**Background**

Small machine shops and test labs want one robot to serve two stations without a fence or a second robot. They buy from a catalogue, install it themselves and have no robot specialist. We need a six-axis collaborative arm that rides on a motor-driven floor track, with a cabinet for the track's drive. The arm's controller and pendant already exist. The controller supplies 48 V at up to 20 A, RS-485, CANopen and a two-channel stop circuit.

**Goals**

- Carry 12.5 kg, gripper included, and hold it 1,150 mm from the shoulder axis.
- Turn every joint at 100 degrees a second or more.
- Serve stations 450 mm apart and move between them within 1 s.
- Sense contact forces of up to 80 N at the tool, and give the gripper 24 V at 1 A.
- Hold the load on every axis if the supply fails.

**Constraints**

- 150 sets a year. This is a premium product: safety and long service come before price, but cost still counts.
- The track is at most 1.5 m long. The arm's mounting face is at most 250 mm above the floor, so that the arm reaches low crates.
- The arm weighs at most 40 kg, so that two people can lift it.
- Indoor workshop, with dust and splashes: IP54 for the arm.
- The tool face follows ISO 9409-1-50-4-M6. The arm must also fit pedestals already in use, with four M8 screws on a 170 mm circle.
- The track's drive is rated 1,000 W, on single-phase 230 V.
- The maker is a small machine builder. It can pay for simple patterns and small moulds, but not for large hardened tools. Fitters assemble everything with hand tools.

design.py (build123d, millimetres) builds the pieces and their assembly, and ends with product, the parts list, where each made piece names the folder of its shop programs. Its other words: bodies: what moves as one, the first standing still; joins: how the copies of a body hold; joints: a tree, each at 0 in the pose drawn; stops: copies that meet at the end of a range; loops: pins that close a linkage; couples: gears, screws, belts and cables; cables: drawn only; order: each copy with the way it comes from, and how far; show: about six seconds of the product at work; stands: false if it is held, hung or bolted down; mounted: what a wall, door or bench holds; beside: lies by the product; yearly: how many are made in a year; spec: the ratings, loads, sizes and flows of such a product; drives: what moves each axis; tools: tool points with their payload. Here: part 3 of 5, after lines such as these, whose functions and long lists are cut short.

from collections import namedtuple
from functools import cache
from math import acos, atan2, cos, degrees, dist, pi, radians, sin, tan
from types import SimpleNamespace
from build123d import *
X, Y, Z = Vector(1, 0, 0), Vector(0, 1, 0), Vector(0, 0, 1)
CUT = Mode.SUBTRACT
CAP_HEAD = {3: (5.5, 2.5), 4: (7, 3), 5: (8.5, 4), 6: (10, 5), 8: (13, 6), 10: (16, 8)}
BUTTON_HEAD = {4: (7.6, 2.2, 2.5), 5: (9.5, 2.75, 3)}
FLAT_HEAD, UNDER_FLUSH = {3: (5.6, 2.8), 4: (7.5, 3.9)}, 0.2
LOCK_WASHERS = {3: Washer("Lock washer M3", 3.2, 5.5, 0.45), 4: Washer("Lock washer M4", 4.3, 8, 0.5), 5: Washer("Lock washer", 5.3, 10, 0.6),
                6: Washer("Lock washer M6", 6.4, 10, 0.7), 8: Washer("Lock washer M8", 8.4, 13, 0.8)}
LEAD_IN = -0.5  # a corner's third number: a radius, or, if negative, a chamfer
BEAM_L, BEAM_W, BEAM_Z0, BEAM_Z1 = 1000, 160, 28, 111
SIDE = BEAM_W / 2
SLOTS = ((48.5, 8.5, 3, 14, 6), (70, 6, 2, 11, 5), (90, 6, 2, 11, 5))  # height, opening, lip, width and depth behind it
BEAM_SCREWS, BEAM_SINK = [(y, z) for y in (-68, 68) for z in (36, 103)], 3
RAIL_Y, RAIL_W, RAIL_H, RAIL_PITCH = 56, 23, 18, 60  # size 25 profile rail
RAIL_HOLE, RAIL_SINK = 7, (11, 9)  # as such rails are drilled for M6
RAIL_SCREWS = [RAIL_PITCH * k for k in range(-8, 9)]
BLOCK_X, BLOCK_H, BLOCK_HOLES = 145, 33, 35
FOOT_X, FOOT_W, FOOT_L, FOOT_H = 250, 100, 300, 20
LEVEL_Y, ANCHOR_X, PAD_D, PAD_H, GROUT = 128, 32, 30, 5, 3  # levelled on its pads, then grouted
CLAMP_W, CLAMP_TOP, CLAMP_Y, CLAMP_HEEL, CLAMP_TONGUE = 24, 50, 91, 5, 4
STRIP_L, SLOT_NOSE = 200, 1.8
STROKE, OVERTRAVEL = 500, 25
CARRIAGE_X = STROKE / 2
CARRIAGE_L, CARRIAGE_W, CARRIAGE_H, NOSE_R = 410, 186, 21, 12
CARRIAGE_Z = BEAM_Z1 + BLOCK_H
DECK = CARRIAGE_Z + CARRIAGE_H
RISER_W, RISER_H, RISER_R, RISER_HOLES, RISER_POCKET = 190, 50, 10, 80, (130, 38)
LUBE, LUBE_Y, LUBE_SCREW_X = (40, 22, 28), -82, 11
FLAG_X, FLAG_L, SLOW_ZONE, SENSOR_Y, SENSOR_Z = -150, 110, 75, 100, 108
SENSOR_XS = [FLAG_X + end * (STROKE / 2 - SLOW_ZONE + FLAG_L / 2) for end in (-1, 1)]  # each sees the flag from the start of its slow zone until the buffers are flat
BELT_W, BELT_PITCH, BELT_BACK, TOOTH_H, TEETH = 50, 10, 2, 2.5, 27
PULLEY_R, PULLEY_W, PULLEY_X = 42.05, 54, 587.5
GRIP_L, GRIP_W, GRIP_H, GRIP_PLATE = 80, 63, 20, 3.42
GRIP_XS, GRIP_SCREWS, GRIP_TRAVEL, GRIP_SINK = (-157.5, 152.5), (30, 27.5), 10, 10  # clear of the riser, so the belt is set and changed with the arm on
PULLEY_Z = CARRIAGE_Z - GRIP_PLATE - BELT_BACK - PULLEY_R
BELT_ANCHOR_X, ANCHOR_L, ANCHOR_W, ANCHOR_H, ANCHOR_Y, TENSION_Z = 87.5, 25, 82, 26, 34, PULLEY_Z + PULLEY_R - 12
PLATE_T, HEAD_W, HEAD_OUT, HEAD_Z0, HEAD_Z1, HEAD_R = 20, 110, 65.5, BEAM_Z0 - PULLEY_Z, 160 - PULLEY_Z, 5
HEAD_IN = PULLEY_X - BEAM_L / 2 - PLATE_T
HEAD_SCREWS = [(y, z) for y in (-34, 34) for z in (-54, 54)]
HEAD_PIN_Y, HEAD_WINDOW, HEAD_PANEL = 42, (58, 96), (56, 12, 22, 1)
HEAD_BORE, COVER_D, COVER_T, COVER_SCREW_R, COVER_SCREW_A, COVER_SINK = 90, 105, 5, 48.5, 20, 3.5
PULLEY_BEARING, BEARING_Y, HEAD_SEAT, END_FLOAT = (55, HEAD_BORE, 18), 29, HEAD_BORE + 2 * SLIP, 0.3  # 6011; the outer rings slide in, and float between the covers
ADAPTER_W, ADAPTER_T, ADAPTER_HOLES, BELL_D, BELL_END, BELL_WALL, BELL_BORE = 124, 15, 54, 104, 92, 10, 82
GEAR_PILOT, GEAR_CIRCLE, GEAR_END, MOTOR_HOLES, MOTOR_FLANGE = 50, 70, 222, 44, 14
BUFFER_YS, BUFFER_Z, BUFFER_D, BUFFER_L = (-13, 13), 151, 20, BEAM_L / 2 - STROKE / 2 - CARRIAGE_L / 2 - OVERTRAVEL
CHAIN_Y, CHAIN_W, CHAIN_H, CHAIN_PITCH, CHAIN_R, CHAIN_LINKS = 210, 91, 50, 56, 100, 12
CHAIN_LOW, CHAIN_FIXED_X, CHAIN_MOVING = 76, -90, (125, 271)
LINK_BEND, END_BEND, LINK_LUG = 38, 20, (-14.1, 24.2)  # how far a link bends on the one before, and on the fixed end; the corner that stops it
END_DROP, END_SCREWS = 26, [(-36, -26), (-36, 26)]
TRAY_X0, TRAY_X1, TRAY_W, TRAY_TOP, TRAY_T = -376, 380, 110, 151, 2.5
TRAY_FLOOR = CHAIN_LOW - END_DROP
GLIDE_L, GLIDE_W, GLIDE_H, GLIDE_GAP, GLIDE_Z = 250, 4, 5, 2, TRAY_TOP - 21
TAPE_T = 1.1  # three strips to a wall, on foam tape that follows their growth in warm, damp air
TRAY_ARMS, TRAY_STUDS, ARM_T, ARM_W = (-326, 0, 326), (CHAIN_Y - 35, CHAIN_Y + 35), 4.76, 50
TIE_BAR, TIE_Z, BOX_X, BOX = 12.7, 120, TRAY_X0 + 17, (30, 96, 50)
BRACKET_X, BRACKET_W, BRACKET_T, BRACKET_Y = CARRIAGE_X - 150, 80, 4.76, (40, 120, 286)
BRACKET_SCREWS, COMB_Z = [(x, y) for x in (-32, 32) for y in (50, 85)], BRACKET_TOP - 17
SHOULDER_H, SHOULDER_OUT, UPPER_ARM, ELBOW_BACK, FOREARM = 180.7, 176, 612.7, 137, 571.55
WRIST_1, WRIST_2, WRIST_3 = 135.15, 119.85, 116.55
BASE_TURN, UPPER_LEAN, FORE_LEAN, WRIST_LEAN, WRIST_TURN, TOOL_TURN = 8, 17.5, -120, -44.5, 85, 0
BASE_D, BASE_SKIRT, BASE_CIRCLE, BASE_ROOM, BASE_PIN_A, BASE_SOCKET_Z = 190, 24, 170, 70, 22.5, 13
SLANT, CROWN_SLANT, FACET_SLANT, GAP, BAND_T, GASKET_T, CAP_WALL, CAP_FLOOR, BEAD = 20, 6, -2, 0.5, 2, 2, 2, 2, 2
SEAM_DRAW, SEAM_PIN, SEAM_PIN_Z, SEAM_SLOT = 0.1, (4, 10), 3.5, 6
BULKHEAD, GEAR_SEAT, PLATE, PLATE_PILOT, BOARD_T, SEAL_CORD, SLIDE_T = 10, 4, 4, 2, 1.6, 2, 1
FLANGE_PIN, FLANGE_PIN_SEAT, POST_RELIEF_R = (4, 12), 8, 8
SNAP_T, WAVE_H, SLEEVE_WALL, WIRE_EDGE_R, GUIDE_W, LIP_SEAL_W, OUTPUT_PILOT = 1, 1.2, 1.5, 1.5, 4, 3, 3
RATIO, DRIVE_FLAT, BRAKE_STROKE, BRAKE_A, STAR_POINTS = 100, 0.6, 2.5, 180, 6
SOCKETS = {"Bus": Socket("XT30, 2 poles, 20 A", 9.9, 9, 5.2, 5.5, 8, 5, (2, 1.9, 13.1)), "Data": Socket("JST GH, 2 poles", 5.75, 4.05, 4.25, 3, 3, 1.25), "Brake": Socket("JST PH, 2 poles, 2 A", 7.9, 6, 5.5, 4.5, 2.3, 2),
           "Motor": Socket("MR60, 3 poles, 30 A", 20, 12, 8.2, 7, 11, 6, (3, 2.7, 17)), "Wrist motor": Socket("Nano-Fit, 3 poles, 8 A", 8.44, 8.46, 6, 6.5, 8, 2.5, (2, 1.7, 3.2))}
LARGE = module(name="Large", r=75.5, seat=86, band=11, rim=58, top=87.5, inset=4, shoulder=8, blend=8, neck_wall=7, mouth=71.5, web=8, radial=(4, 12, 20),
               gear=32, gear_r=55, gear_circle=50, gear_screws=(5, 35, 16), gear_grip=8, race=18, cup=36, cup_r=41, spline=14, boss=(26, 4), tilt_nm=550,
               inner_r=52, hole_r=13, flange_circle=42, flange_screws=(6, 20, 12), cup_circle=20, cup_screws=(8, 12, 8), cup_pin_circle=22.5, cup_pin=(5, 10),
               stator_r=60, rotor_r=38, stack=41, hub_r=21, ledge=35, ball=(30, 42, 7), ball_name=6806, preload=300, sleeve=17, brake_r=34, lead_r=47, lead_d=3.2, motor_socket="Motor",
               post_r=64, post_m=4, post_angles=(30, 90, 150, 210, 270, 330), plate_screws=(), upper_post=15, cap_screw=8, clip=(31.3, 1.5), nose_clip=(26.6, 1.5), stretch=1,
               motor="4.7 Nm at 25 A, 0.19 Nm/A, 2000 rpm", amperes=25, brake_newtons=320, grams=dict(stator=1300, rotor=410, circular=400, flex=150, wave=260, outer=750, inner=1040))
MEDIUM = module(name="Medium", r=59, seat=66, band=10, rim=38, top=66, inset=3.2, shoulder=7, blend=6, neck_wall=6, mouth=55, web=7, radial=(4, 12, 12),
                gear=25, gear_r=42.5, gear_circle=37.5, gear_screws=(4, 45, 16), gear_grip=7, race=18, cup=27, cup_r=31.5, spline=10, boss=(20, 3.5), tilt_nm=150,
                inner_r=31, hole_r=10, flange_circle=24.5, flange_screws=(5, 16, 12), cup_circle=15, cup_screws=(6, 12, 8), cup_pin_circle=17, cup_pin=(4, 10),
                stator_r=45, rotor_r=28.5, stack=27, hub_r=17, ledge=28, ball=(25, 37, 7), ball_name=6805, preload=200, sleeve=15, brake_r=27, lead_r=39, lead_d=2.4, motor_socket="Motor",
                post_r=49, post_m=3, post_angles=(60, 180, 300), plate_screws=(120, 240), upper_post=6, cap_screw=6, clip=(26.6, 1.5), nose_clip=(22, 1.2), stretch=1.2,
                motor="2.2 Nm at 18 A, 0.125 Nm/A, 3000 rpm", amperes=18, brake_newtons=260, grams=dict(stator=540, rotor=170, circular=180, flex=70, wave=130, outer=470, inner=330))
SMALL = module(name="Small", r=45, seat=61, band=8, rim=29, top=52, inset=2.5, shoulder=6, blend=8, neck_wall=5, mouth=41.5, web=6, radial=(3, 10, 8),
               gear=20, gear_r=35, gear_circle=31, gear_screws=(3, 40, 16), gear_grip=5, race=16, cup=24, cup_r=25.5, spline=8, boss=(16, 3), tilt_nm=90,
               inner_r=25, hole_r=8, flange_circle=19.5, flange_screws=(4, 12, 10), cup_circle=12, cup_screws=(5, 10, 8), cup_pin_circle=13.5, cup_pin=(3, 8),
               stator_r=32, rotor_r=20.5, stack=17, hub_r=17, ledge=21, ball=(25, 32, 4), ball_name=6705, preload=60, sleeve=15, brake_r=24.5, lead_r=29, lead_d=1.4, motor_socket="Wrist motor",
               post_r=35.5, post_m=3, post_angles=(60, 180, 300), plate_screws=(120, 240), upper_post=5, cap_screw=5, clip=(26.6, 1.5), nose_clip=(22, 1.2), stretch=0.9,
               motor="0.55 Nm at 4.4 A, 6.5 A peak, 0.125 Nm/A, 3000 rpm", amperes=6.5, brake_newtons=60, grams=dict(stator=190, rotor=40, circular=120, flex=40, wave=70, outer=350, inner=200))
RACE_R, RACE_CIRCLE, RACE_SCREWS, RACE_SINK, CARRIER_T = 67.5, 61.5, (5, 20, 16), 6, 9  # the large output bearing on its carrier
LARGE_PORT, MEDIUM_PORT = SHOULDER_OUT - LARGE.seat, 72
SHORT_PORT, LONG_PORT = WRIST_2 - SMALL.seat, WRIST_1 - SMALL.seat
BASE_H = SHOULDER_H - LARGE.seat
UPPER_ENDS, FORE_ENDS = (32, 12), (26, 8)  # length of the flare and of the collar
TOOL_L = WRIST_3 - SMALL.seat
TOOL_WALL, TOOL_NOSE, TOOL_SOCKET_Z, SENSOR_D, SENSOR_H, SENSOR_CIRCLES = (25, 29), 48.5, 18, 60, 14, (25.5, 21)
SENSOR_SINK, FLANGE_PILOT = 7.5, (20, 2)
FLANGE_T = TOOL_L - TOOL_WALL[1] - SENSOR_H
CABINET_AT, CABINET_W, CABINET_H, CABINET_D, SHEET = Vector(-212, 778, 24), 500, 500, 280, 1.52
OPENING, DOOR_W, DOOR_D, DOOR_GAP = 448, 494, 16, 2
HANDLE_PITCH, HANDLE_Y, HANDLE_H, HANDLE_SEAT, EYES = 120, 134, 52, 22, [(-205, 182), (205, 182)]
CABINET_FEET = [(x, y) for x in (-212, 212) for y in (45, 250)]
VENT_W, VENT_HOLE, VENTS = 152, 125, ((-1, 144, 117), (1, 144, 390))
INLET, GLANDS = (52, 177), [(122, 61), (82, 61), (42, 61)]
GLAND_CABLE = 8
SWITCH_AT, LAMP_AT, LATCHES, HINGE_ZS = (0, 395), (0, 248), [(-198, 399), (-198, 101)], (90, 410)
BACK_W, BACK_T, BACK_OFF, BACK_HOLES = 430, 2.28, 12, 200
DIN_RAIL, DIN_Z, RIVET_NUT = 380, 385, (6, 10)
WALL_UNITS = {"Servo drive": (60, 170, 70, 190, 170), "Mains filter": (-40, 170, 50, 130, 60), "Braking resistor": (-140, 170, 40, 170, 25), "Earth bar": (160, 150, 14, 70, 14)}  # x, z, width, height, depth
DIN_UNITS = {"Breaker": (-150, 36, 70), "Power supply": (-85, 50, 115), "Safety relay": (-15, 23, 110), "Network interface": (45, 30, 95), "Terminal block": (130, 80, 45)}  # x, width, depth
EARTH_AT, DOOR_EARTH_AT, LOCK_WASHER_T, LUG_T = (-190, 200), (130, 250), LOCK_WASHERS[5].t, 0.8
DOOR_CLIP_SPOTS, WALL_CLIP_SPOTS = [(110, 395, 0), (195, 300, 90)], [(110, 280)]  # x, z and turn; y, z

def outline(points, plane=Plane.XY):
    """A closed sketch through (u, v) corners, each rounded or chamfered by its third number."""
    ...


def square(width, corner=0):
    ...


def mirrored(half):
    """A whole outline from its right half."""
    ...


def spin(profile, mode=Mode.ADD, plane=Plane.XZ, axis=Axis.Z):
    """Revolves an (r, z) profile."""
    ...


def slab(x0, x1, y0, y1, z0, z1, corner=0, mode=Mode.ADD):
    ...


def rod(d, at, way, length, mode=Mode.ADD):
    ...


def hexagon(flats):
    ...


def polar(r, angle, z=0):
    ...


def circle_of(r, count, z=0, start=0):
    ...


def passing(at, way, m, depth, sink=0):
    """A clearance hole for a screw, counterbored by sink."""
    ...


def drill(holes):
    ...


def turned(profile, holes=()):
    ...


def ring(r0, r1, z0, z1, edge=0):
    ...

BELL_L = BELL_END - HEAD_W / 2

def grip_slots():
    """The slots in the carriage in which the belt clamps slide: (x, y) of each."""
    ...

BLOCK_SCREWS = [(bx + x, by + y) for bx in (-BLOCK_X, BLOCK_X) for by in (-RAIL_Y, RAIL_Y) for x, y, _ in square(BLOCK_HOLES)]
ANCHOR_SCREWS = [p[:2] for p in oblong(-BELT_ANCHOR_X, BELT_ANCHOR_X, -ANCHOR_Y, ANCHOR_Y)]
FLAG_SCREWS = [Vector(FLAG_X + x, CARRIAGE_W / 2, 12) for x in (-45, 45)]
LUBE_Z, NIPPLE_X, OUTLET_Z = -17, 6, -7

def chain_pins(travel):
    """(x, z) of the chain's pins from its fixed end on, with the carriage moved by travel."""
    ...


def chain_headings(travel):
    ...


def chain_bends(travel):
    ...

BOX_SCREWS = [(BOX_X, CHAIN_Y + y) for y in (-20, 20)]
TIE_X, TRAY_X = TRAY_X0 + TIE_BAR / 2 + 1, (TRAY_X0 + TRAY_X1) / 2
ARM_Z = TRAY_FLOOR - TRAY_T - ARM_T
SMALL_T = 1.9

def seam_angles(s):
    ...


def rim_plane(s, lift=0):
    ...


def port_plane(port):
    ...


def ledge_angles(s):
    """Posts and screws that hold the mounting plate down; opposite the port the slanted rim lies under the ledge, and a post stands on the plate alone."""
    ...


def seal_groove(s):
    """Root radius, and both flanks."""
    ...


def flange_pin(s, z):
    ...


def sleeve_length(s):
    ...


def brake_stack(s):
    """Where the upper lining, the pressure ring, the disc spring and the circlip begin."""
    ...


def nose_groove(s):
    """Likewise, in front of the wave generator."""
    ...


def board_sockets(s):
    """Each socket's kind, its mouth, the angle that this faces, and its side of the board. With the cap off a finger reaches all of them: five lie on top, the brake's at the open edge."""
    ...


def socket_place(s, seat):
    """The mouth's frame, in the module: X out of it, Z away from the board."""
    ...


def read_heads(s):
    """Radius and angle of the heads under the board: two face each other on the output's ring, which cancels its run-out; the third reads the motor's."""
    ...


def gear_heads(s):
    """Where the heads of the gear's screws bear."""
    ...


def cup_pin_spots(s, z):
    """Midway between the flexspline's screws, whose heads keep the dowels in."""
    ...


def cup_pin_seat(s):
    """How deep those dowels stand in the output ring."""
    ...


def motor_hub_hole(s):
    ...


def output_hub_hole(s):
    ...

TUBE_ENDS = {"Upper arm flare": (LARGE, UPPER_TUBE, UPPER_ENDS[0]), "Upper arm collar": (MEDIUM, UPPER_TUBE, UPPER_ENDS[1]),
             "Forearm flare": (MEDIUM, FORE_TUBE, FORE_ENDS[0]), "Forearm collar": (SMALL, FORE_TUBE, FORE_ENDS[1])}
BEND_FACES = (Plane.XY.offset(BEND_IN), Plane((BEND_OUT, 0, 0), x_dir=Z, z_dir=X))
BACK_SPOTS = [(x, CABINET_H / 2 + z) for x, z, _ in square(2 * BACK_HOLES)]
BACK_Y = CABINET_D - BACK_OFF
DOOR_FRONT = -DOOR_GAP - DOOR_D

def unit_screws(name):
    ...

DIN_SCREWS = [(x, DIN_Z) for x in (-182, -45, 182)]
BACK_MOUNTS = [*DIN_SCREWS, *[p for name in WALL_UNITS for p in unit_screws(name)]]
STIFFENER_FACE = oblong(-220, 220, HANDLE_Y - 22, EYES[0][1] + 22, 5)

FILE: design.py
def stiffener_holes():
    return [*[passing((x, y, 0), Z, 12, BACK_T) for x, y in EYES], *[passing((x, HANDLE_Y, 0), Z, 6, BACK_T) for x in (-HANDLE_PITCH / 2, HANDLE_PITCH / 2)]]


def make_roof_stiffener():
    """It spreads the pull of handle and eyes along the roof"""
    with BuildPart() as plate:
        extrude(outline(STIFFENER_FACE), BACK_T)
        drill(stiffener_holes())
    return plate.part


def make_din_rail():
    """EN 60715, 35 x 7.5."""
    with BuildPart() as rail:
        extrude(outline(mirrored([(13.5, 0), (13.5, 6.5), (17.5, 6.5), (17.5, 7.5), (12.5, 7.5), (12.5, 1)]), Plane.YZ), DIN_RAIL / 2, both=True)
        drill([passing((x, 0, 0), Z, 4, 1) for x, _ in DIN_SCREWS])
    return rail.part


def din_unit(name):
    _, width, depth = DIN_UNITS[name]
    with BuildPart() as unit:
        extrude(outline(mirrored([(17.5, 7.5), (17.5, 6.5), (16.9, 6.5), (18, 4), (45, 4), (45, 0.6 * depth), (24, 0.6 * depth), (24, depth)]), Plane.YZ), width / 2, both=True)
    return unit.part


def wall_unit(name):
    x, z, width, height, depth = WALL_UNITS[name]
    with BuildPart() as unit:
        slab(x - width / 2, x + width / 2, z - height / 2, z + height / 2, 0, depth, 3)
        slab(x - width / 2, x + width / 2, z - height / 2 - 15, z + height / 2 + 15, 0, 2, 3)
        drill([passing((*p, 0), Z, 4, 2) for p in unit_screws(name)])
    return unit.part


def make_handle():
    half = HANDLE_PITCH / 2
    with BuildPart() as handle:
        extrude(outline(mirrored([(half - 8, 38, 10), (half - 8, 0), (half + 8, 0), (half + 8, HANDLE_H, 22)]), Plane.XZ), 11, both=True)
        fillet([e for e in handle.edges() if abs(e.center().Y) > 10 and e.center().Z > 1], 4)
        drill([passing((x, 0, HANDLE_H), -Z, 6, HANDLE_H, HANDLE_H - HANDLE_SEAT) for x in (-half, half)])
    return handle.part


def make_eye_bolt():
    with BuildPart() as eye:
        spin([(0, -20), (6, -20), (6, 0), (14, 0), (14, 6), (9, 11), (0, 11)])
        with Locations((0, 0, 29)):
            Torus(20, 5.5, rotation=(90, 0, 0))
    return eye.part


def make_cabinet_foot():
    height = CABINET_AT.Z
    return turned([(0, -height), (20, -height, 2), (20, 10 - height, 2), (11, 13 - height), (11, 0), (4, 0), (4, 14), (0, 14)])


def make_vent(fan=False):
    """A filter under a curved hood that is open below; it clips into a square hole."""
    half, hole = VENT_W / 2, VENT_HOLE / 2 - 0.2
    with BuildPart() as vent:
        extrude(outline(mirrored([(half, 0), (half, 5), (half / 2, 11, 150)]), Plane.XZ), half, both=True)
        slab(-hole, hole, -hole, hole, -45 if fan else -14, 0, 4)
        extrude(outline(mirrored([(hole + 0.7, -SHEET), (hole - 1, -8)]), Plane.XZ), 15, both=True)
        rod(112, (0, 0, 2), -Z, 50, CUT)
        slab(-45, 45, -half, 50, 2, 7, mode=CUT)
    return vent.part


NECK = [(0, -22), (11, -22), (11, 0)]  # M22 panel neck


def make_switch_body():
    with BuildPart() as switch:
        slab(-34, 34, -34, 34, 0, 6, 3)
        spin([(0, -40), (9, -40), (9, -22), *NECK[1:], (0, 0)])
        rod(8.1, (0, 0, 6), -Z, 14, CUT)
    return switch.part


def make_switch_knob():
    with BuildPart() as knob:
        spin([(0, -7.9), (4, -7.9), (4, 6.1), (29, 6.1), (28, 24, 1.5), (23, 24), (22, 14), (0, 14)])
        with Locations((0, 0, 19)):
            with PolarLocations(31, 12):
                Cylinder(4, 16, mode=CUT)
        slab(-27, 27, -6, 6, 12, 42, 3)
        rod(5, (0, 0, 42), -Z, 8, CUT)  # over the knob's screw
    return knob.part


def make_lamp():
    with BuildPart() as lamp:
        slab(-15, 15, -17, 32, 0, 2, 1)
        slab(-12, 12, 17, 29, 1.2, 2, mode=CUT)  # window for the legend
        spin([*NECK, (14.5, 0), (14.5, 9), (13, 9), (13, 16, 4), (0, 16)])
    return lamp.part


def make_latch_body():
    with BuildPart() as latch:
        slab(-17, 17, -27, 27, 0, 8, 3)
        chamfer(latch.edges().group_by(Axis.Z)[-1], 2)
        rod(22, (0, 0, 0), -Z, 14)
        rod(12.1, (0, 0, 8), -Z, 30, CUT)
    return latch.part


CAM_Z = DOOR_FRONT - SHEET


def make_latch_spindle():
    with BuildPart() as spindle:
        rod(12, (0, 0, 7.8), -Z, 7.8 - CAM_Z)
        slab(-4, 4, -4, 4, CAM_Z - 3.8, CAM_Z)
        slab(-1, 1, -4, 4, 4, 8, mode=CUT)
        rod(5, (0, 0, CAM_Z - 3.8), Z, 10, CUT)
    return spindle.part


def make_latch_cam():
    with BuildPart() as cam:
        slab(-40, 10, -9, 9, CAM_Z - 4, CAM_Z, 6)
        for side in (-1, 1):  # ramps that draw the door onto its gasket
            extrude(outline([(side * 3, CAM_Z), (side * 9, CAM_Z), (side * 9, CAM_Z - 2)], Plane.YZ.offset(-12)), -30, mode=CUT)
        slab(-4.05, 4.05, -4.05, 4.05, CAM_Z - 4, CAM_Z, mode=CUT)
    return cam.part


HINGE_AT, HINGE_L, KNUCKLE_L, KNUCKLE_R, HINGE_PIN = Vector(CABINET_W / 2 + 5, 3.5), 50, 20, 4.5, 5


def make_hinge_pin_leaf():
    """A fork that holds the pin; the door's knuckle lies between its arms, and can't be lifted off."""
    with BuildPart() as leaf:
        rod(2 * KNUCKLE_R, (0, 0, -HINGE_L / 2), Z, HINGE_L)
        slab(-5, -1, 2, 22, 2 - HINGE_L / 2, HINGE_L / 2 - 2)
        Box(12, 10, KNUCKLE_L + 0.4, mode=CUT)
        Cylinder(HINGE_PIN / 2, HINGE_L, mode=CUT)
    return leaf.part


def make_hinge_eye_leaf():
    """Drawn as it hangs, on the fork's lower arm."""
    z0, z1 = -KNUCKLE_L / 2 - 0.2, KNUCKLE_L / 2 - 0.2
    with BuildPart() as leaf:
        spin(ring(HINGE_PIN / 2 + 0.05, KNUCKLE_R, z0, z1))
        slab(DOOR_W / 2 - HINGE_AT.X, -1, -16, -8, z0 + 0.5, z1)
        slab(-KNUCKLE_R, -1, -9, -3, z0 + 0.5, z1)
    return leaf.part


def make_hinge_pin():
    r = HINGE_PIN / 2
    return turned([(0, -HINGE_L), (r, -HINGE_L, LEAD_IN), (r, 0), (KNUCKLE_R, 0), (KNUCKLE_R, 2.5, 2), (0, 2.5)])


CLIP_H = 10  # to the middle of a cable clip's eye


def make_cable_clip():
    """Its eye lies along X."""
    with BuildPart() as clip:
        slab(-12, 12, -12, 12, 0, 2.5, 2)
        rod(17, (-4, 0, CLIP_H), X, 8)
        rod(14, (-4, 0, CLIP_H), X, 8, CUT)
    return clip.part


def make_mains_inlet():
    return turned([(0, -16), (16, -16), (16, 0), (32, 0), (32, 6), (25, 8), (25, 45), (0, 45)])


def make_mains_connector():
    with BuildPart() as connector:
        spin([(25, 15), (28, 15), (28, 100, 10), (21, 118), (21, 124), (23, 124), (22, 152, 3), (12, 160), (0, 160), (0, 45), (25, 45)])
        with Locations((0, 0, 142)):  # flutes on its cable nut
            with PolarLocations(26, 8):
                Cylinder(6, 30, mode=CUT)
    return connector.part


def make_mains_plug():
    return turned([(0, 0), (12, 0), (22, 10), (22, 45), (28, 60), (28, 100), (22, 100), (22, 135), (0, 135)])


# ---------------------------------------------------------------- standard parts
def cap_screw(m, length):
    head, key = CAP_HEAD[m]
    with BuildPart() as screw:
        spin([(0, -length), (m / 2, -length, -0.12 * m), (m / 2, 0), (head / 2, 0), (head / 2, m, -0.08 * m), (0, m)])
        extrude(outline(hexagon(key), Plane.XY.offset(m)), -0.55 * m, mode=CUT)
    return screw.part


def button_screw(m, length):
    head, height, key = BUTTON_HEAD[m]
    with BuildPart() as screw:
        spin([(0, -length), (m / 2, -length, -0.12 * m), (m / 2, 0), (head / 2, 0), (head / 2, 0.15 * height), (0.42 * head, 0.6 * height), (0.65 * key, height), (0, height)])
        extrude(outline(hexagon(key), Plane.XY.offset(height)), -0.6 * height, mode=CUT)
    return screw.part


def countersunk_screw(m, length):
    """Its Torx socket is drawn as a hexagon"""
    head, key = FLAT_HEAD[m]
    with BuildPart() as screw:
        spin([(0, -length), (m / 2, -length, -0.1 * m), (m / 2, (m - head) / 2), (head / 2, 0), (0, 0)])
        extrude(outline(hexagon(0.8 * key)), -0.35 * m, mode=CUT)
    return screw.part


def set_screw(m, length):
    with BuildPart() as screw:
        spin([(0, -length), (m / 2, -length, -0.12 * m), (m / 2, 0), (0, 0)])
        extrude(outline(hexagon(m / 2)), -0.39 * m, mode=CUT)
    return screw.part


def nut(m, flats, height):
    with BuildPart() as piece:
        extrude(outline(hexagon(flats)), height)
        rod(m, (0, 0, 0), Z, height, CUT)
    return piece.part


def lock_washer(m):
    washer = LOCK_WASHERS[m]
    return turned(ring(washer.bore / 2, washer.outside / 2, 0, washer.t))


def make_levelling_bolt():
    with BuildPart() as bolt:
        extrude(outline(hexagon(18)), 7.5)
        rod(12, (0, 0, 0), -Z, 35)
    return bolt.part


def dowel(d, length):
    return turned([(0, 0), (d / 2, 0, -0.4), (d / 2, length, -0.4), (0, length)])


def make_gland():
    """Its seal is closed on the cable."""
    with BuildPart() as gland:
        extrude(outline(hexagon(19)), 3.5)
        spin([(0, -8), (8, -8), (8, 0), (7.6, 3.5), (7.6, 5.5), (10.6, 5.5), (10.6, 20), (7.6, 25), (0, 25)])
        rod(9, (0, 0, -8), Z, 33, CUT)
        spin(ring(GLAND_CABLE / 2, 5, 8, 22))
    return gland.part

# ---------------------------------------------------------------- where each copy stands, what carries it, and when it goes in
places, bodies, joins, joints, couples, order = {}, {"frame": []}, [], [], [], []


def frame(origin, z=Z, x=None):
    return (Plane(origin, x_dir=x, z_dir=z) if x is not None else Plane(origin, z_dir=z)).location


def point(place, *p):
    return (place * Pos(*p)).position


def way(place, v=Z):
    return point(place, v) - place.position


def put(name, place, body="frame"):
    places.setdefault(name, []).append(place)
    copy = f"{name}-{len(places[name])}"
    bodies.setdefault(body, []).append(copy)
    return copy


def step(steps, copies, coming=None, travel=60, then=None):
    """coming: the way from which they come, or a word for what is threaded or stretched into place; then: a second move on their way out."""
    how = {} if coming is None else {"in_place": coming} if isinstance(coming, str) else {"from": tuple(coming), "travel": travel}
    if then is not None:
        how = {"path": [tuple(Vector(coming) * travel), tuple(then)]}
    steps.append({"put": [copies] if isinstance(copies, str) else list(copies), **how})
    return copies


def fit(steps, name, place, coming=None, travel=60, body="frame"):
    return step(steps, [put(name, p, body) for p in place] if isinstance(place, list) else put(name, place, body), coming, travel)


def fasten(steps, name, spots, body="frame", travel=None, then=None, lock=None):
    """Screws, nuts and pins: each comes in along its own axis. lock: the size of the lock washer under each."""
    if lock:
        fasten(steps, LOCK_WASHERS[lock].name, spots, body, travel, then)
        spots = [spot * Pos(0, 0, LOCK_WASHERS[lock].t) for spot in spots]
    by_way = {}
    for spot in spots:
        by_way.setdefault(tuple(round(c, 6) for c in way(spot)), []).append(put(name, spot, body))
    for coming, copies in by_way.items():
        step(steps, copies, coming, travel or (int(name.rpartition("x")[2]) + 5 if name[-1].isdigit() and "x" in name else 25), then)
    return [c for copies in by_way.values() for c in copies]


def group(steps, name, inner, coming=None, travel=100):
    steps.append({"group": name, "steps": inner})
    step(steps, "@" + name, coming, travel)


def hinge(name, on, moves, place, **more):
    joints.append(dict(name=name, type="hinge", on=on, moves=moves, at=tuple(place.position), axis=tuple(way(place)), **more))


def join(kind, first, others):
    joins.extend([first, other, kind] for other in ([others] if isinstance(others, str) else others))


def ball_bearing(steps, name, place, coming, outer, inner, travel=130):
    """outer and inner: the bodies of its rings."""
    return step(steps, [put(f"{name} outer ring", place, outer), put(f"{name} inner ring", place, inner)], coming, travel)


FLIP, ENDS = Rot(180, 0, 0), (Rot(0, 0, 0), Rot(0, 0, 180))
CARRIAGE = Pos(CARRIAGE_X, 0, CARRIAGE_Z)

# Feet, beam and guides
pads = fit(order, "Levelling pad", [Pos(x, y) for x in (-FOOT_X, FOOT_X) for y in (-LEVEL_Y, LEVEL_Y)])
feet = fit(order, "Foot", [Pos(x, 0) for x in (-FOOT_X, FOOT_X)], Z)
anchors = fasten(order, "Floor anchor", [Pos(f + x, y, FOOT_H) for f in (-FOOT_X, FOOT_X) for x in (-ANCHOR_X, ANCHOR_X) for y in (-LEVEL_Y, LEVEL_Y)], travel=30)
fasten(order, "Nut M12", [p * Pos(0, 0, FOOT_H) for p in places["Levelling pad"]])
for pad, bolt in zip(pads, fasten(order, "Levelling bolt", [p * Pos(0, 0, PAD_H + 35) for p in places["Levelling pad"]], travel=45)):
    join("rests", pad, bolt)
beam = fit(order, "Beam", Pos(), Z)
for side, turn in zip((1, -1), ENDS):
    fit(order, "Beam clamp", [Pos(x, 0) * turn for x in (-FOOT_X, FOOT_X)], Y * side, 8)
    join("snap", beam, fit(order, "Slot strip", [Pos(x * STRIP_L, side * SIDE, SLOTS[0][0]) * turn for x in (-2, -0.5, 0.5, 2)], Y * side, 8))
fasten(order, "Screw M8x35", [p * Pos(0, CLAMP_Y, CLAMP_TOP - 9) for p in places["Beam clamp"]])
SLOT_SPOTS = [(x, slot[0]) for x in TRAY_ARMS for slot in SLOTS[1:]] + [(x + dx, SLOTS[2][0]) for x in SENSOR_XS for dx in (-16, 16)]
for x, z in sorted(SLOT_SPOTS):
    fit(order, "Slot nut", frame((x, SIDE - SLOTS[1][2], z), Y, X), X, BEAM_L / 2 - x + 10)
fit(order, "Rail", [Pos(0, y, BEAM_Z1) for y in (-RAIL_Y, RAIL_Y)], Z)
fasten(order, "Screw M6x20", [Pos(x, y, BEAM_Z1 + RAIL_H - RAIL_SINK[1]) for x in RAIL_SCREWS for y in (-RAIL_Y, RAIL_Y)])
for x in (CARRIAGE_X - BLOCK_X, CARRIAGE_X + BLOCK_X):
    fit(order, "Ball block", [Pos(x, y, BEAM_Z1) for y in (-RAIL_Y, RAIL_Y)], X, BEAM_L / 2 - x + 50, "carriage")

# Proximity switches and the tray's arms
fit(order, "Sensor bracket", [Pos(x, 0) for x in SENSOR_XS], Y, 30)
fit(order, "Tray arm", [Pos(x, 0) for x in TRAY_ARMS], Y, 30)
fasten(order, "Screw M5x8", [frame((x + dx, SIDE + SMALL_T, SLOTS[2][0]), Y) for x in SENSOR_XS for dx in (-16, 16)], lock=5)
fasten(order, "Screw M5x10", [frame((x, SIDE + ARM_T, slot[0]), Y) for x in TRAY_ARMS for slot in SLOTS[1:]], lock=5)
fasten(order, "Proximity switch", [Pos(x, SENSOR_Y, SENSOR_Z) for x in SENSOR_XS], travel=30)
fit(order, "Switch nut", [Pos(x, SENSOR_Y, SENSOR_Z) for x in SENSOR_XS], Z, 35)
fit(order, "Switch nut", [Pos(x, SENSOR_Y, SENSOR_Z - SMALL_T) * FLIP for x in SENSOR_XS], -Z, 30)


def head_cover(steps, head, side):
    face = head * frame((0, side * HEAD_W / 2, 0), Y * side, Vector(cos(radians(COVER_SCREW_A)), 0, side * sin(radians(COVER_SCREW_A))))
    fit(steps, "Head cover", face, way(face), 20)
    fasten(steps, "Screw M3x8", [face * Pos(p) for p in circle_of(COVER_SCREW_R, 2, -COVER_SINK)], lock=3)


# Pulley heads
AXLE = frame((0, 0, 0), Y, X)  # Z along a pulley's axis, toward the motor
for turn, name, phase in zip(ENDS, ("drive pulley", "return pulley"), (180, 180 + 180 / TEETH)):
    head, plate, steps, inner = turn * Pos(-PULLEY_X, 0, PULLEY_Z), turn * Pos(-BEAM_L / 2, 0), [], []
    axle = Pos(head.position) * AXLE
    case = fit(steps, "Pulley head", head)
    wheel = fit(inner, name.capitalize(), axle * Rot(0, 0, phase), body=name)
    for side in (axle, axle * FLIP):
        join("press", wheel, ball_bearing(inner, "Pulley bearing", side * Pos(0, 0, BEARING_Y), way(side), "frame", name)[1])
    if name == "drive pulley":
        join("press", wheel, fit(inner, "Shrink collar", axle, Y, 30, name))  # slipped on, and clamped once the keyed shaft is in
    head_cover(steps, head, -1)
    join("press", case, fasten(steps, "Dowel 6x20", [head * frame((HEAD_IN - 10, y, 0), X) for y in (-HEAD_PIN_Y, HEAD_PIN_Y)]))
    fit(steps, "End plate", plate, way(turn, X), 30)
    fasten(steps, "Screw M8x25", [plate * frame((-8.5, y, PULLEY_Z + z), X) for y, z in HEAD_SCREWS])
    fasten(steps, "Buffer", [plate * frame((0, y, BUFFER_Z), X) for y in BUFFER_YS])
    group(order, name + " head", steps, way(turn, -X), 60)
    fasten(order, "Screw M8x35", [plate * frame((BEAM_SINK - PLATE_T, y, z), -X) for y, z in BEAM_SCREWS])
    group(order, name, inner, way(head, Y), 130)  # it slides in up to the first cover
    if name == "return pulley":
        head_cover(order, head, 1)
    hinge(name, "frame", name, axle)

# Carriage and belt
steps = []
table = fit(steps, "Carriage", CARRIAGE, body="carriage")
join("press", table, fasten(steps, "Dowel 8x20", [CARRIAGE * Pos(x, 0, CARRIAGE_H - 10) for x in (-RISER_HOLES, RISER_HOLES)], "carriage"))
fit(steps, "Belt anchor", [CARRIAGE * Pos(x, 0) for x in (-BELT_ANCHOR_X, BELT_ANCHOR_X)], -Z, 30, "carriage")
fit(steps, "Lube block", CARRIAGE * Pos(0, LUBE_Y), -Z, 30, "carriage")
fasten(steps, "Screw M8x25", [CARRIAGE * Pos(x, y, CARRIAGE_H - 9) for x, y in ANCHOR_SCREWS], "carriage")
fasten(steps, "Screw M5x20", [CARRIAGE * Pos(x, LUBE_Y, CARRIAGE_H - 8) for x in (-LUBE_SCREW_X, LUBE_SCREW_X)], "carriage")
fasten(steps, "Lubricator", [CARRIAGE * frame((-LUBE[0] / 2, LUBE_Y, LUBE_Z), -X)], "carriage", 10)
fasten(steps, "Grease nipple", [CARRIAGE * frame((NIPPLE_X, LUBE_Y - LUBE[1] / 2, LUBE_Z), -Y)], "carriage")
fasten(steps, "Gallery plug", [CARRIAGE * Pos(0, LUBE_Y, -LUBE[2]) * FLIP], "carriage")
DISTRIBUTOR = CARRIAGE * frame((0, LUBE_Y + LUBE[1] / 2, OUTLET_Z), Y, X)
fasten(steps, "Distributor", [DISTRIBUTOR], "carriage", 10)
grips = [Pos(CARRIAGE_X + x, 0, PULLEY_Z + PULLEY_R) * turn for x, turn in zip(GRIP_XS, ENDS)]
fit(steps, "Clamp plate", [g * Pos(0, 0, BELT_BACK) for g in grips], -Z, 30, "carriage")
fit(steps, "Belt clamp", grips, -Z, 30, "carriage")
fasten(steps, "Screw M4x25", [CARRIAGE * Pos(x, y, CARRIAGE_H - GRIP_SINK) for x, y in grip_slots()], "carriage")
fasten(steps, "Screw M6x110", [g * frame((-GRIP_L / 2, 0, TENSION_Z - PULLEY_Z - PULLEY_R), -X) for g in grips], "carriage")
fit(steps, "Flag", CARRIAGE, Y, 20, "carriage")
fasten(steps, "Screw M4x10", [CARRIAGE * frame(p + Y * SMALL_T, Y) for p in FLAG_SCREWS], "carriage", lock=4)
group(order, "carriage", steps, Z, 60)
fasten(order, "Screw M6x20", [CARRIAGE * Pos(x, y, CARRIAGE_H - 8) for x, y in BLOCK_SCREWS], "carriage")
fit(order, "Belt", Pos(0, 0, PULLEY_Z), "threaded")  # its ends are laid in the loosened clamps, drawn to 2000 N, more than the drive's peak, and locked
joints.insert(0, dict(name="track", type="slide", on="frame", moves="carriage", at=tuple(CARRIAGE.position), axis=tuple(X), range=[-STROKE - OVERTRAVEL, OVERTRAVEL]))
couples += [dict(follows="drive pulley", drive="track", ratio=360 / (TEETH * BELT_PITCH), between=["Drive pulley-1", "Belt clamp-1"], belt="Belt-1"),
            dict(follows="return pulley", drive="track", ratio=360 / (TEETH * BELT_PITCH), between=["Return pulley-1", "Belt clamp-2"], belt="Belt-1")]

# Gearbox and motor
GEAR_RATIO, DRIVE = 10, Pos(-PULLEY_X, 0, PULLEY_Z) * AXLE
ADAPTER, steps = DRIVE * Pos(0, 0, HEAD_W / 2), []
step(steps, [put("Gearbox case", DRIVE), put("Gearbox output", DRIVE * Rot(0, 0, 180), "drive pulley"), put("Gearbox input", DRIVE, "track rotor")])
fit(steps, "Gearbox adapter", ADAPTER, -Y, 90)
fasten(steps, "Screw M6x20", [ADAPTER * frame(p, -Z) for p in circle_of(GEAR_CIRCLE / 2, 4, BELL_L - BELL_WALL, 45)])
group(order, "gearbox", steps, Y, 70)
for y in (-ADAPTER_HOLES, ADAPTER_HOLES):
    fasten(order, "Screw M6x16", [ADAPTER * Pos(x, y, ADAPTER_T - 7) for x in (-ADAPTER_HOLES, ADAPTER_HOLES)], travel=26, then=Z * -y)
step(order, [put("Track motor", DRIVE), put("Track rotor", DRIVE, "track rotor")], Y, 60)
fasten(order, "Screw M8x30", [DRIVE * Pos(x, y, GEAR_END + MOTOR_FLANGE) for x, y, _ in square(2 * MOTOR_HOLES)])
hinge("track rotor", "frame", "track rotor", DRIVE)
couples.append(dict(follows="track rotor", drive="drive pulley", ratio=GEAR_RATIO, between=["Gearbox input-1", "Gearbox output-1"], unit=True))

# Tray and chain
steps = []
tray = fit(steps, "Chain tray", Pos())
join("press", tray, fit(steps, "Stud M5x14", [Pos(x, y, TRAY_FLOOR) * FLIP for x in TRAY_ARMS for y in TRAY_STUDS], Z, 20))
for side in (-1, 1):
    walls = [Pos(TRAY_X + k * (GLIDE_L + GLIDE_GAP), CHAIN_Y + side * TRAY_W / 2, GLIDE_Z) for k in (-1, 0, 1)]
    tapes = fit(steps, "Foam tape", [wall * Pos(0, -side * TAPE_T / 2) for wall in walls], Y * -side, 20)
    for tape, strip in zip(tapes, fit(steps, "Glide strip", [wall * Pos(0, -side * (TAPE_T + GLIDE_W / 2)) for wall in walls], Y * -side, 20)):
        join("glue", tape, [tray, strip])
fit(steps, "Connection box", Pos(BOX_X, CHAIN_Y, TRAY_FLOOR), Z, 110)
fasten(steps, "Screw M5x10", [Pos(x, y, TRAY_FLOOR - TRAY_T) * FLIP for x, y in BOX_SCREWS], lock=5)
fit(steps, "Tie bar", Pos(TIE_X + 2, CHAIN_Y, TIE_Z), -X, 30)
fasten(steps, "Screw M5x12", [frame((TIE_X + 2, CHAIN_Y + side * (TRAY_W / 2 + TRAY_T), TIE_Z), Y * side) for side in (-1, 1)], lock=5)
FIXED_END = Pos(CHAIN_FIXED_X, CHAIN_Y, CHAIN_LOW)
fit(steps, "Chain fixed end", FIXED_END, Z, 110)
fasten(steps, "Screw M5x16", [FIXED_END * Pos(x, y, 6 - END_DROP) for x, y in END_SCREWS])
fasten(steps, "Nut M5", [FIXED_END * Pos(x, y, -END_DROP - TRAY_T) * FLIP for x, y in END_SCREWS])
group(order, "tray", steps, Z, 40)
fasten(order, "Nut M5", [Pos(x, y, ARM_Z) * FLIP for x in TRAY_ARMS for y in TRAY_STUDS], travel=14)
steps, BRACKET, MOVING_END = [], Pos(BRACKET_X, 0), Pos(CHAIN_MOVING[0], CHAIN_Y, CHAIN_MOVING[1])
bracket = fit(steps, "Chain bracket", BRACKET, body="carriage")
join("weld", bracket, fit(steps, "Gusset", frame((BRACKET_X - BRACKET_T / 2, BRACKET_Y[1] - BRACKET_T / 2, DECK + BRACKET_T), X, Y), Z - Y, 40, "carriage"))  # MAG stitches
COMB = frame((BRACKET_X, BRACKET_Y[1] - BRACKET_T / 2, COMB_Z), -Y, X)
fit(steps, "Tie comb", COMB, -Y, 20, "carriage")
fasten(steps, "Button screw M4x8", [COMB * Pos(x, 0, 4) for x in (-32, 32)], "carriage")
fit(steps, "Chain moving end", MOVING_END, Z, 30, "carriage")
fasten(steps, "Screw M5x12", [MOVING_END * Pos(x, y, 6 - END_DROP) for x, y in END_SCREWS], "carriage")
group(order, "chain bracket", steps, Z, 40)
fasten(order, "Screw M5x16", [BRACKET * Pos(x, y, DECK + BRACKET_T) for x, y in BRACKET_SCREWS], "carriage", lock=5)


def carried_to(travel):
    """The track's and the chain's joints with the carriage moved; two links find their own place."""
    return {"track": travel, **{f"chain {n}": b - b0 for n, (b, b0) in enumerate(zip(chain_bends(travel), chain_bends(0)), 1) if n not in (5, 9)}}


LINKS = [Pos(x, CHAIN_Y, z) * Rot(0, -heading, 0) for (x, z), heading in zip(chain_pins(0), chain_headings(0))]
for k, (link, bend) in enumerate(zip(LINKS, chain_bends(0)), 1):
    fit(order, "Chain link", link, "opened", body=f"chain {k}")  # its cheeks are sprung over the pins of the link before
    if k > 1:
        hinge(f"chain {k}", f"chain {k - 1}", f"chain {k}", link * Rot(90, 0, 0), range=[-1 - bend, LINK_BEND - bend], limp=True)
    else:
        hinge("chain 1", "frame", "chain 1", link * Rot(90, 0, 0), range=[-1, END_BEND], after={"base": 180})

# Riser and the arm's foot
RISER, BASE = Pos(CARRIAGE_X, 0, DECK), Pos(CARRIAGE_X, 0, DECK + RISER_H)
steps = []
riser = fit(steps, "Riser", RISER, body="carriage")
join("press", riser, fasten(steps, "Dowel 8x18", [BASE * Pos(p) for p in circle_of(BASE_CIRCLE / 2, 2, -10, BASE_PIN_A)], "carriage"))
group(order, "riser", steps, Z, 30)
fasten(order, "Screw M10x50", [RISER * Pos(x, y, RISER_H - 16) for x, y, _ in square(2 * RISER_HOLES)], "carriage")
steps, BASE_SOCKET = [], BASE * frame((0, BASE_D / 2 - 2, BASE_SOCKET_Z), Y, X)
fit(steps, "Arm foot", BASE, body="carriage")
socket = fasten(steps, "Base socket", [BASE_SOCKET], "carriage", 14)[0]
group(order, "arm foot", steps, Z, 12)
fasten(order, "Screw M8x30", [BASE * Pos(p) for p in circle_of(BASE_CIRCLE / 2, 4, BASE_SKIRT - 9, 45)], "carriage")
join("press", socket, fit(order, "Base plug", BASE_SOCKET, Y, 14, "carriage"))  # plugged in by hand and locked by its bayonet ring

# The arm's axes
ACROSS = Y.rotate(Axis.Z, BASE_TURN)
UPPER_WAY, FORE_WAY, WRIST_WAY = (Vector(sin(radians(a)), 0, cos(radians(a))).rotate(Axis.Z, BASE_TURN) for a in (UPPER_LEAN, FORE_LEAN, WRIST_LEAN))
TOOL_WAY = ACROSS.rotate(Axis((0, 0, 0), WRIST_WAY), WRIST_TURN)
J1 = frame(point(BASE, 0, 0, SHOULDER_H), Z, ACROSS)
J2 = frame(J1.position + ACROSS * SHOULDER_OUT, ACROSS, UPPER_WAY)
J3 = frame(J2.position + UPPER_WAY * UPPER_ARM, ACROSS, -UPPER_WAY)
BEND = frame(J3.position - ACROSS * ELBOW_BACK, ACROSS, FORE_WAY)
J4 = frame(BEND.position + FORE_WAY * FOREARM, -ACROSS, -FORE_WAY)
J5 = frame(J4.position + ACROSS * WRIST_1, -WRIST_WAY, -ACROSS)
J6 = frame(J5.position + WRIST_WAY * WRIST_2, -TOOL_WAY, -WRIST_WAY)
TOOL = J6 * Pos(0, 0, -SMALL.seat) * Rot(0, 0, 180 + TOOL_TURN)
BASE_NECK = BASE * Pos(0, 0, BASE_H)
PORTS = [j * port_plane(port).location for j, port in zip((J1, J2, J3, J4, J5, J6), (LARGE_PORT, LARGE_PORT, MEDIUM_PORT, SHORT_PORT, LONG_PORT, SHORT_PORT))]
BEND_NECKS = [BEND * face.location for face in BEND_FACES]
cables, drives = [], []


def lead(d, finish, *through):
    """A cable through (body, place, point, direction) stations."""
    cables.append(dict(d=d, finish=finish, through=[[body, tuple(point(place, Vector(p))), tuple(way(place, Vector(v)).normalized())] for body, place, p, v in through]))


def sized(s, name):
    """The medium and the small module share the pieces that fit their shaft and sleeve."""
    return f"Large {name.lower()}" if s is LARGE else name


def screws(steps, screw_set, place, spots, body, travel=None, lock=None):
    return fasten(steps, "Screw M{}x{}".format(*screw_set), [place * Pos(p) * (FLIP if travel is None else Pos()) for p in spots], body, travel, lock=lock)


def seam_pin(steps, s, neck, body):
    return fit(steps, "Dowel {}x{}".format(*SEAM_PIN), neck * frame((s.bore - SEAM_PIN[1] / 2 - 0.3, 0, -SEAM_PIN_Z), X), way(neck, X), 12, body)


def rotor_steps(name, s, at, case, output):
    """The motor shaft with all that is pressed or clamped on it; gives the steps, the shaft and its magnets."""
    n, steps, up, turning = s.name, [], way(at), f"{name} rotor"
    shaft = fit(steps, f"{n} motor shaft", at, body=turning)
    magnets = fit(steps, f"{n} rotor", at, -up, 70, turning)
    upper, ring_z, *_ = brake_stack(s)
    fit(steps, sized(s, "Brake lining"), at * Pos(0, 0, s.collar), up, 30, turning)
    star = fit(steps, f"{n} brake star", at * Pos(0, 0, s.star), up, 30, f"{name} star")
    pad = fit(steps, sized(s, "Brake lining"), at * Pos(0, 0, upper), up, 30, turning)
    fit(steps, sized(s, "Pressure ring"), at * Pos(0, 0, ring_z), up, 30, turning)
    fit(steps, f"{n} disc spring", at, up, 30, turning)
    fit(steps, f"{n} circlip", at, up, 30, turning)
    front = ball_bearing(steps, f"{n} bearing", at * Pos(0, 0, s.floor - s.ball_w), -up, case, turning, 35)
    rear = ball_bearing(steps, f"{n} bearing", at * Pos(0, 0, s.ledge), up, case, turning, 20)
    seal = fit(steps, sized(s, "Shaft seal"), at * Pos(0, 0, s.shaft_end - GUIDE_W - LIP_SEAL_W), up, 12, turning)
    guide = ball_bearing(steps, sized(s, "Guide bearing"), at * Pos(0, 0, s.shaft_end - GUIDE_W), up, turning, output, 12)
    join("glue", shaft, magnets)
    join("press", shaft, [front[1], rear[1], seal, guide[0]])
    hinge(turning, case, turning, at)
    hinge(f"{name} slip", turning, f"{name} star", at, holds_by=[pad, star])
    return steps, shaft, magnets


def gear_steps(steps, name, s, at, out, case, output):
    """Circular spline, flexspline and output bearing; gives the flexspline."""
    n, up, unit, heads = s.name, way(at), [], circle_of(s.gear_circle, s.gear_screws[2], gear_heads(s))
    _, inner = step(unit, [put(f"{n} output race", at, case), put(f"{n} output ring", out, output)])
    join("press", inner, fit(unit, "Dowel {}x{}".format(*FLANGE_PIN), out * Pos(flange_pin(s, s.face + FLANGE_PIN_SEAT - FLANGE_PIN[1])), -up, 15, output))
    cup = fit(unit, f"{n} flexspline", out, up, 45, output)
    join("press", inner, fit(unit, "Dowel {}x{}".format(*s.cup_pin), [out * Pos(p) for p in cup_pin_spots(s, s.face + s.race - cup_pin_seat(s))], up, 50, output))
    lock = None if s is SMALL else s.cup_screws[0]  # in the small cup the heads stand too close for washers, and thread locker alone holds them
    screws(unit, s.cup_screws, out, circle_of(s.cup_circle, s.cup_screws[2], s.face + s.race + s.boss[1]), output, 50, lock)
    if s is LARGE:
        fit(steps, f"{n} circular spline", at, -up, 80, case)
        fit(steps, "Bearing carrier", at, -up, 60, case)
        screws(steps, s.gear_screws, at, heads, case)
        group(steps, f"{name} gear", unit, -up, 80)
        screws(steps, RACE_SCREWS, at, circle_of(RACE_CIRCLE, RACE_SCREWS[2], s.face + RACE_SINK), case)
    else:
        fit(unit, f"{n} circular spline", at, up, 20, case)
        group(steps, f"{name} gear", unit, -up, 80)
        screws(steps, s.gear_screws, at, heads, case)
    return cup


def encoder_ring(steps, name, hole, inset, at, body):
    """inset: from the hub's outside to the top of its set screw."""
    fit(steps, name, at, way(at), 50, body)
    fasten(steps, "Set screw M3x3", [at * frame(hole.at + hole.way * inset, -hole.way)], body, 9)


modules = []


def joint_module(name, s, at, neck, shell, lid, case, output):
    """The steps that build one joint, without its cap: case is the body of its housing, output that of the neck which its flange enters."""
    n, steps, up, turning, out = s.name, [], way(at), f"{name} rotor", neck * Pos(0, 0, s.seat)
    body = fit(steps, shell, at, body=case)
    fit(steps, f"{n} snap ring", at, -up, 90, case)
    coils = fit(steps, f"{n} stator", at, up, 110, case)
    inner, shaft, magnets = rotor_steps(name, s, at, case, output)
    group(steps, f"{name} shaft", inner, up, 130)
    fit(steps, f"{n} wave spring", at, up, 70, case)
    inner, brake = [], at * Pos(polar(s.brake_r, BRAKE_A, s.ledge + PLATE))
    fit(inner, f"{n} mounting plate", at, body=case)
    solenoid = step(inner, [put("Brake solenoid", brake, case), put("Brake pin", brake, f"{name} brake")], up, 15)
    group(steps, f"{name} plate", inner, up, 70)
    fasten(steps, "Screw M3x10", [at * Pos(polar(s.post_r, a, s.ledge + PLATE)) for a in s.plate_screws], case, 55)
    for kind, on_ledge in (("Long post", True), ("Post", False)):
        fasten(steps, f"{kind} M{s.post_m}x{s.post}", [at * Pos(polar(s.post_r, a, s.ledge + PLATE)) for a in s.post_angles if (a in ledge_angles(s)) == on_ledge], case, 55)
    wave = fit(steps, f"{n} wave generator", at, -up, 90, turning)
    fit(steps, sized(s, "Nose circlip"), at * Pos(0, 0, nose_groove(s)[1]), -up, 80, turning)
    cup = gear_steps(steps, name, s, at, out, case, output)
    inner, groove = [], out * Pos(0, 0, sum(seal_groove(s)[1:]) / 2)
    flange = fit(inner, f"{n} output flange", out, body=output)
    sleeve = fit(inner, f"{n} wire sleeve", out * Pos(0, 0, 2 - s.seat), up, 20, output)
    join("press", flange, [sleeve, seam_pin(inner, s, neck, output)])
    fit(inner, f"{n} seal ring", groove, up, 15, output)
    fit(inner, f"{n} slide ring", groove, up, 15, output)
    group(steps, f"{name} flange", inner, -up, sleeve_length(s) + 12)
    screws(steps, s.flange_screws, out, circle_of(s.flange_circle, s.flange_screws[2], -s.seat), output)
    encoder_ring(steps, f"{n} motor encoder ring", motor_hub_hole(s), s.sleeve / 2 + 8 - s.journal, at, turning)
    encoder_ring(steps, f"{n} output encoder ring", output_hub_hole(s), 0, at, output)
    inner, sockets = [], {}
    board = fit(inner, f"{n} drive board", at * Pos(0, 0, s.board), body=case)
    join("solder", board, fit(inner, "Read head", [at * Rot(0, 0, a) * Pos(r, 0, s.board) for r, a in read_heads(s)], -up, 10, case))
    for key, seat in board_sockets(s).items():
        sockets[key] = fit(inner, f"{seat.kind} socket", at * socket_place(s, seat), up * seat.side, 10, case)
    join("solder", board, sockets.values())
    group(steps, f"{name} board", inner, up, 50)
    fasten(steps, f"Post M{s.post_m}x{s.upper_post}", [at * Pos(polar(s.post_r, a, s.board + BOARD_T)) for a in s.post_angles], case, 40)
    join("glue", body, coils)
    join("press", shaft, wave)
    carried = output in ("carriage", "shoulder")  # the housing turns about its own output
    torque, peak, speed, angle, limit = AXES[name]
    hinge(name, *((output, case) if carried else (case, output)), at, range=[-limit - angle, limit - angle])
    joints.append(dict(name=f"{name} brake", type="slide", on=case, moves=f"{name} brake", at=tuple(brake.position), axis=tuple(-up), range=[0, BRAKE_STROKE], holds_by=solenoid))  # held in by current, out by its spring
    couples.append(dict(follows=turning, drive=name, ratio=RATIO if carried else -RATIO, between=[wave, cup], unit=True))
    drives.append(dict(joint=name, by=[coils, magnets], rated=torque, peak=peak, speed=speed, brake=True))
    modules.append(SimpleNamespace(s=s, at=at, lid=lid, case=case, output=output, sockets=sockets))
    return steps


def close_module(m):
    """Once the arm stands and its wires are threaded: the plugs, which friction or a latch holds, then the cap."""
    s, up = m.s, way(m.at)
    for key, seat in board_sockets(s).items():
        mouth = m.at * socket_place(s, seat)
        plug = step(order, put(f"{seat.kind} plug", mouth, m.case), way(mouth, X), SOCKETS[seat.kind].nose + 0.5, (up if seat.side > 0 else way(mouth, X)) * 50)
        join("press", m.sockets[key], plug)
    fit(order, f"{s.name} gasket", m.at * rim_plane(s).location, up, 50, m.case)
    fit(order, m.lid, m.at, up, 50, m.case)
    fasten(order, f"Sealing screw M{s.post_m}x{s.cap_screw}", [m.at * Pos(polar(s.post_r, a, s.cap_seat + CAP_FLOOR)) for a in s.post_angles], m.case, 25)


def seam(s, neck, body):
    """Radial screws through a neck, then the band over them."""
    r, z = s.neck - UNDER_FLUSH + SEAM_DRAW / 2, SEAM_DRAW - s.screw_depth
    fasten(order, "Countersunk screw M{}x{}".format(*s.radial), [neck * frame(polar(r, a, z), polar(1, a)) for a in seam_angles(s)], body)
    return fit(order, "Grey band" if neck is PORTS[5] else f"{s.name} band", neck, "opened", body=body)  # stretched over the link


def link_tube(name, start, end, first_length, body):
    steps, ends = [], {f"{name} flare": start, f"{name} collar": end}
    tube = fit(steps, f"{name} tube", start * Pos(0, 0, first_length), body=body)
    parts = [fit(steps, part, neck, -way(neck), 20, body) for part, neck in ends.items()]
    join("weld", tube, parts)  # TIG, dressed flush; sized for the softened seam: 17 MPa when a brake slips, where it yields at 115
    for copy, (part, neck) in zip(parts, ends.items()):
        join("press", copy, seam_pin(steps, TUBE_ENDS[part][0], neck, body))
    return steps


# Rated torque (the motor's, through 100:1 at 70%), peak torque (the controller's limit), speed, angle as drawn, range each way.
# The elbow's drive turns 360 each way like the others, but its links meet soon after 160
AXES = {"base": (325, 330, 120, BASE_TURN, 360), "shoulder": (325, 330, 120, UPPER_LEAN, 360), "elbow": (148, 150, 180, FORE_LEAN - UPPER_LEAN, 160),
        "wrist 1": (38, 54, 180, FORE_LEAN - WRIST_LEAN, 360), "wrist 2": (38, 54, 180, -WRIST_TURN, 360), "wrist 3": (38, 54, 180, TOOL_TURN, 360)}
group(order, "base joint", joint_module("base", LARGE, J1, BASE_NECK, "Large housing", "Large cap", "shoulder", "carriage"), Z, 30)
seam(LARGE, BASE_NECK, "carriage")
group(order, "shoulder joint", joint_module("shoulder", LARGE, J2, PORTS[0], "Large housing", "Large cap", "upper arm", "shoulder"), ACROSS, 30)
seam(LARGE, PORTS[0], "shoulder")
group(order, "upper arm", link_tube("Upper arm", PORTS[1], PORTS[2], UPPER_ENDS[0], "upper arm"), UPPER_WAY, 30)
seam(LARGE, PORTS[1], "upper arm")
group(order, "elbow joint", joint_module("elbow", MEDIUM, J3, BEND_NECKS[0], "Medium housing", "Medium cap", "upper arm", "forearm"), UPPER_WAY, 30)
seam(MEDIUM, PORTS[2], "upper arm")
fit(order, "Elbow bend", BEND, -ACROSS, 30, "forearm")
seam(MEDIUM, BEND_NECKS[0], "forearm")
group(order, "forearm", link_tube("Forearm", BEND_NECKS[1], PORTS[3], FORE_ENDS[0], "forearm"), FORE_WAY, 30)
seam(MEDIUM, BEND_NECKS[1], "forearm")
group(order, "wrist 1 joint", joint_module("wrist 1", SMALL, J4, PORTS[4], "Wrist 1 housing", "Small cap", "forearm", "wrist 1"), FORE_WAY, 30)
seam(SMALL, PORTS[3], "forearm")
group(order, "wrist 2 joint", joint_module("wrist 2", SMALL, J5, PORTS[5], "Wrist 2 housing", "Small cap", "wrist 1", "wrist 2"), ACROSS, 30)
seam(SMALL, PORTS[4], "wrist 1")
group(order, "wrist 3 joint", joint_module("wrist 3", SMALL, J6, TOOL, "Wrist 3 housing", "Wrist 3 cap", "wrist 2", "wrist 3"), WRIST_WAY, 30)
seam(SMALL, PORTS[5], "wrist 2")
steps, FLANGE = [], TOOL * Pos(0, 0, FLANGE_T - TOOL_L) * FLIP
fit(steps, "Tool housing", TOOL, body="wrist 3")
inner, SENSOR = [], TOOL * Pos(0, 0, -TOOL_WALL[1])
fit(inner, "Force sensor", SENSOR, body="wrist 3")
fit(inner, "Tool flange", FLANGE, TOOL_WAY, 20, "wrist 3")
fasten(inner, "Screw M4x12", [SENSOR * Pos(p) for p in circle_of(SENSOR_CIRCLES[1], 8, -SENSOR_SINK, 22.5)], "wrist 3", 25)
group(steps, "sensor and flange", inner, TOOL_WAY, 40)
fasten(steps, "Screw M4x10", [TOOL * Pos(p) for p in circle_of(SENSOR_CIRCLES[0], 8, -TOOL_WALL[0])], "wrist 3", 40)
fasten(steps, "Tool socket", [TOOL * frame((SMALL.r - 2.5, 0, -TOOL_SOCKET_Z), X)], "wrist 3")
group(order, "tool end", steps, TOOL_WAY, 30)
seam(SMALL, TOOL, "wrist 3")
for m in modules:
    close_module(m)

def earth_point(steps, seat, body, then=None):
    """Lock washer, lug and nut on a stud; gives the wire's place in the lug."""
    for name, z in (("Lock washer", 0), ("Earth lug", LOCK_WASHER_T), ("Nut M5", LOCK_WASHER_T + LUG_T)):
        fasten(steps, name, [seat * Pos(0, 0, z)], body, 35, then)
    return seat * Pos(15, 0, LOCK_WASHER_T + 2.6)


# Cabinet
CABINET = Pos(CABINET_AT)
BACK, DOOR = CABINET * frame((0, BACK_Y, 0), -Y, X), CABINET * frame((0, DOOR_FRONT, 0), -Y, X)
HINGES = [CABINET * Pos(HINGE_AT + Z * z) for z in HINGE_ZS]
steps = []
wrap = fit(steps, "Cabinet wrap", CABINET)
shell = fit(steps, "Cabinet frame", CABINET, -Y, 300)
forks = fit(steps, "Hinge pin leaf", HINGES, X, 20)
join("weld", wrap, [shell, *forks])  # MAG
join("press", wrap, fit(steps, "Standoff", [CABINET * frame((x, CABINET_D, z), -Y) for x, z in BACK_SPOTS], Y, 20))
join("press", shell, fit(steps, "Stud M5x14", CABINET * Pos(*EARTH_AT), -Z, 20))
inner, FACE = [], BACK * Pos(0, 0, BACK_T)
join("crimp", fit(inner, "Back plate", BACK), fasten(inner, "Rivet nut", [FACE * Pos(x, z) for x, z in BACK_MOUNTS]))
rail = fit(inner, "DIN rail", FACE * Pos(0, DIN_Z), -Y, 20)
fasten(inner, "Button screw M4x8", [FACE * Pos(x, z, 1) for x, z in DIN_SCREWS], lock=4)
for name, (x, _, _) in DIN_UNITS.items():
    join("snap", rail, fit(inner, name, FACE * Pos(x, DIN_Z), -Y, 20))
for name in WALL_UNITS:
    fit(inner, name, FACE, -Y, 20)
    fasten(inner, "Button screw M4x8", [FACE * Pos(x, z, 2) for x, z in unit_screws(name)], lock=4)
group(steps, "back plate", inner, -Y, 300)
fasten(steps, "Screw M5x10", [FACE * Pos(x, z) for x, z in BACK_SPOTS], travel=300, lock=5)
FLOOR_LUG = earth_point(steps, CABINET * Pos(*EARTH_AT, SHEET), "frame", Y * -250)
join("glue", shell, fit(steps, "Door gasket", CABINET * frame((0, 0, CABINET_H / 2), -Y, X), -Y, 20))
cabinet_feet = fit(steps, "Cabinet foot", [CABINET * Pos(x, y) for x, y in CABINET_FEET], -Z, 20)
fasten(steps, "Nut M8", [CABINET * Pos(x, y, SHEET) for x, y in CABINET_FEET], travel=35, then=Y * -300)
fasten(steps, "Eye bolt", [CABINET * Pos(x, y, CABINET_H) for x, y in EYES])
UNDER_ROOF = CABINET_H - SHEET - BACK_T
step(steps, put("Roof stiffener", CABINET * Pos(0, 0, UNDER_ROOF)), -Z, 35, Y * -250)
fasten(steps, "Nut M12", [CABINET * Pos(x, y, UNDER_ROOF) * FLIP for x, y in EYES], travel=35, then=Y * -250)
fit(steps, "Handle", CABINET * Pos(0, HANDLE_Y, CABINET_H), Z, 20)
fasten(steps, "Screw M6x35", [CABINET * Pos(x, HANDLE_Y, CABINET_H + HANDLE_SEAT) for x in (-HANDLE_PITCH / 2, HANDLE_PITCH / 2)], travel=70)
fasten(steps, "Nut M6", [CABINET * Pos(x, HANDLE_Y, UNDER_ROOF) * FLIP for x in (-HANDLE_PITCH / 2, HANDLE_PITCH / 2)], travel=45, then=Y * -200)
WALL_CLIPS = [CABINET * frame((CABINET_W / 2 - SHEET, y, z), -X, Z) for y, z in WALL_CLIP_SPOTS]
for clip in WALL_CLIPS:
    join("glue", wrap, step(steps, put("Cable clip", clip), -X, 50, Y * -100))
for name, (side, y, z) in zip(("Filter fan", "Outlet filter"), VENTS):
    join("snap", wrap, fit(steps, name, CABINET * frame((side * CABINET_W / 2, y, z), X * side, Y * side), X * side, 60))
MAINS = CABINET * frame((CABINET_W / 2, *INLET), X)
CABINET_GLANDS = [CABINET * frame((CABINET_W / 2, y, z), X) for y, z in GLANDS]
fasten(steps, "Gland", CABINET_GLANDS)
fasten(steps, "Gland nut", [g * Pos(0, 0, -SHEET) * FLIP for g in CABINET_GLANDS], travel=50, then=Y * -200)
inlet = fasten(steps, "Mains inlet", [MAINS])[0]
fasten(steps, "Inlet nut", [MAINS * Pos(0, 0, -SHEET) * FLIP], travel=50, then=Y * -200)
join("press", inlet, fit(steps, "Mains connector", MAINS, X, 40))  # plugged in by hand and held by its contacts and catch
inner, SWITCH, LAMP = [], DOOR * Pos(*SWITCH_AT), DOOR * Pos(*LAMP_AT)
door = fit(inner, "Door", DOOR * Pos(0, CABINET_H / 2), body="door")
join("weld", door, fit(inner, "Hinge eye leaf", HINGES, X, 20, "door"))
DOOR_CLIPS = [DOOR * Pos(x, z, -SHEET) * FLIP * Rot(0, 0, turn) for x, z, turn in DOOR_CLIP_SPOTS]
join("glue", door, fit(inner, "Cable clip", DOOR_CLIPS, Y, 20, "door"))
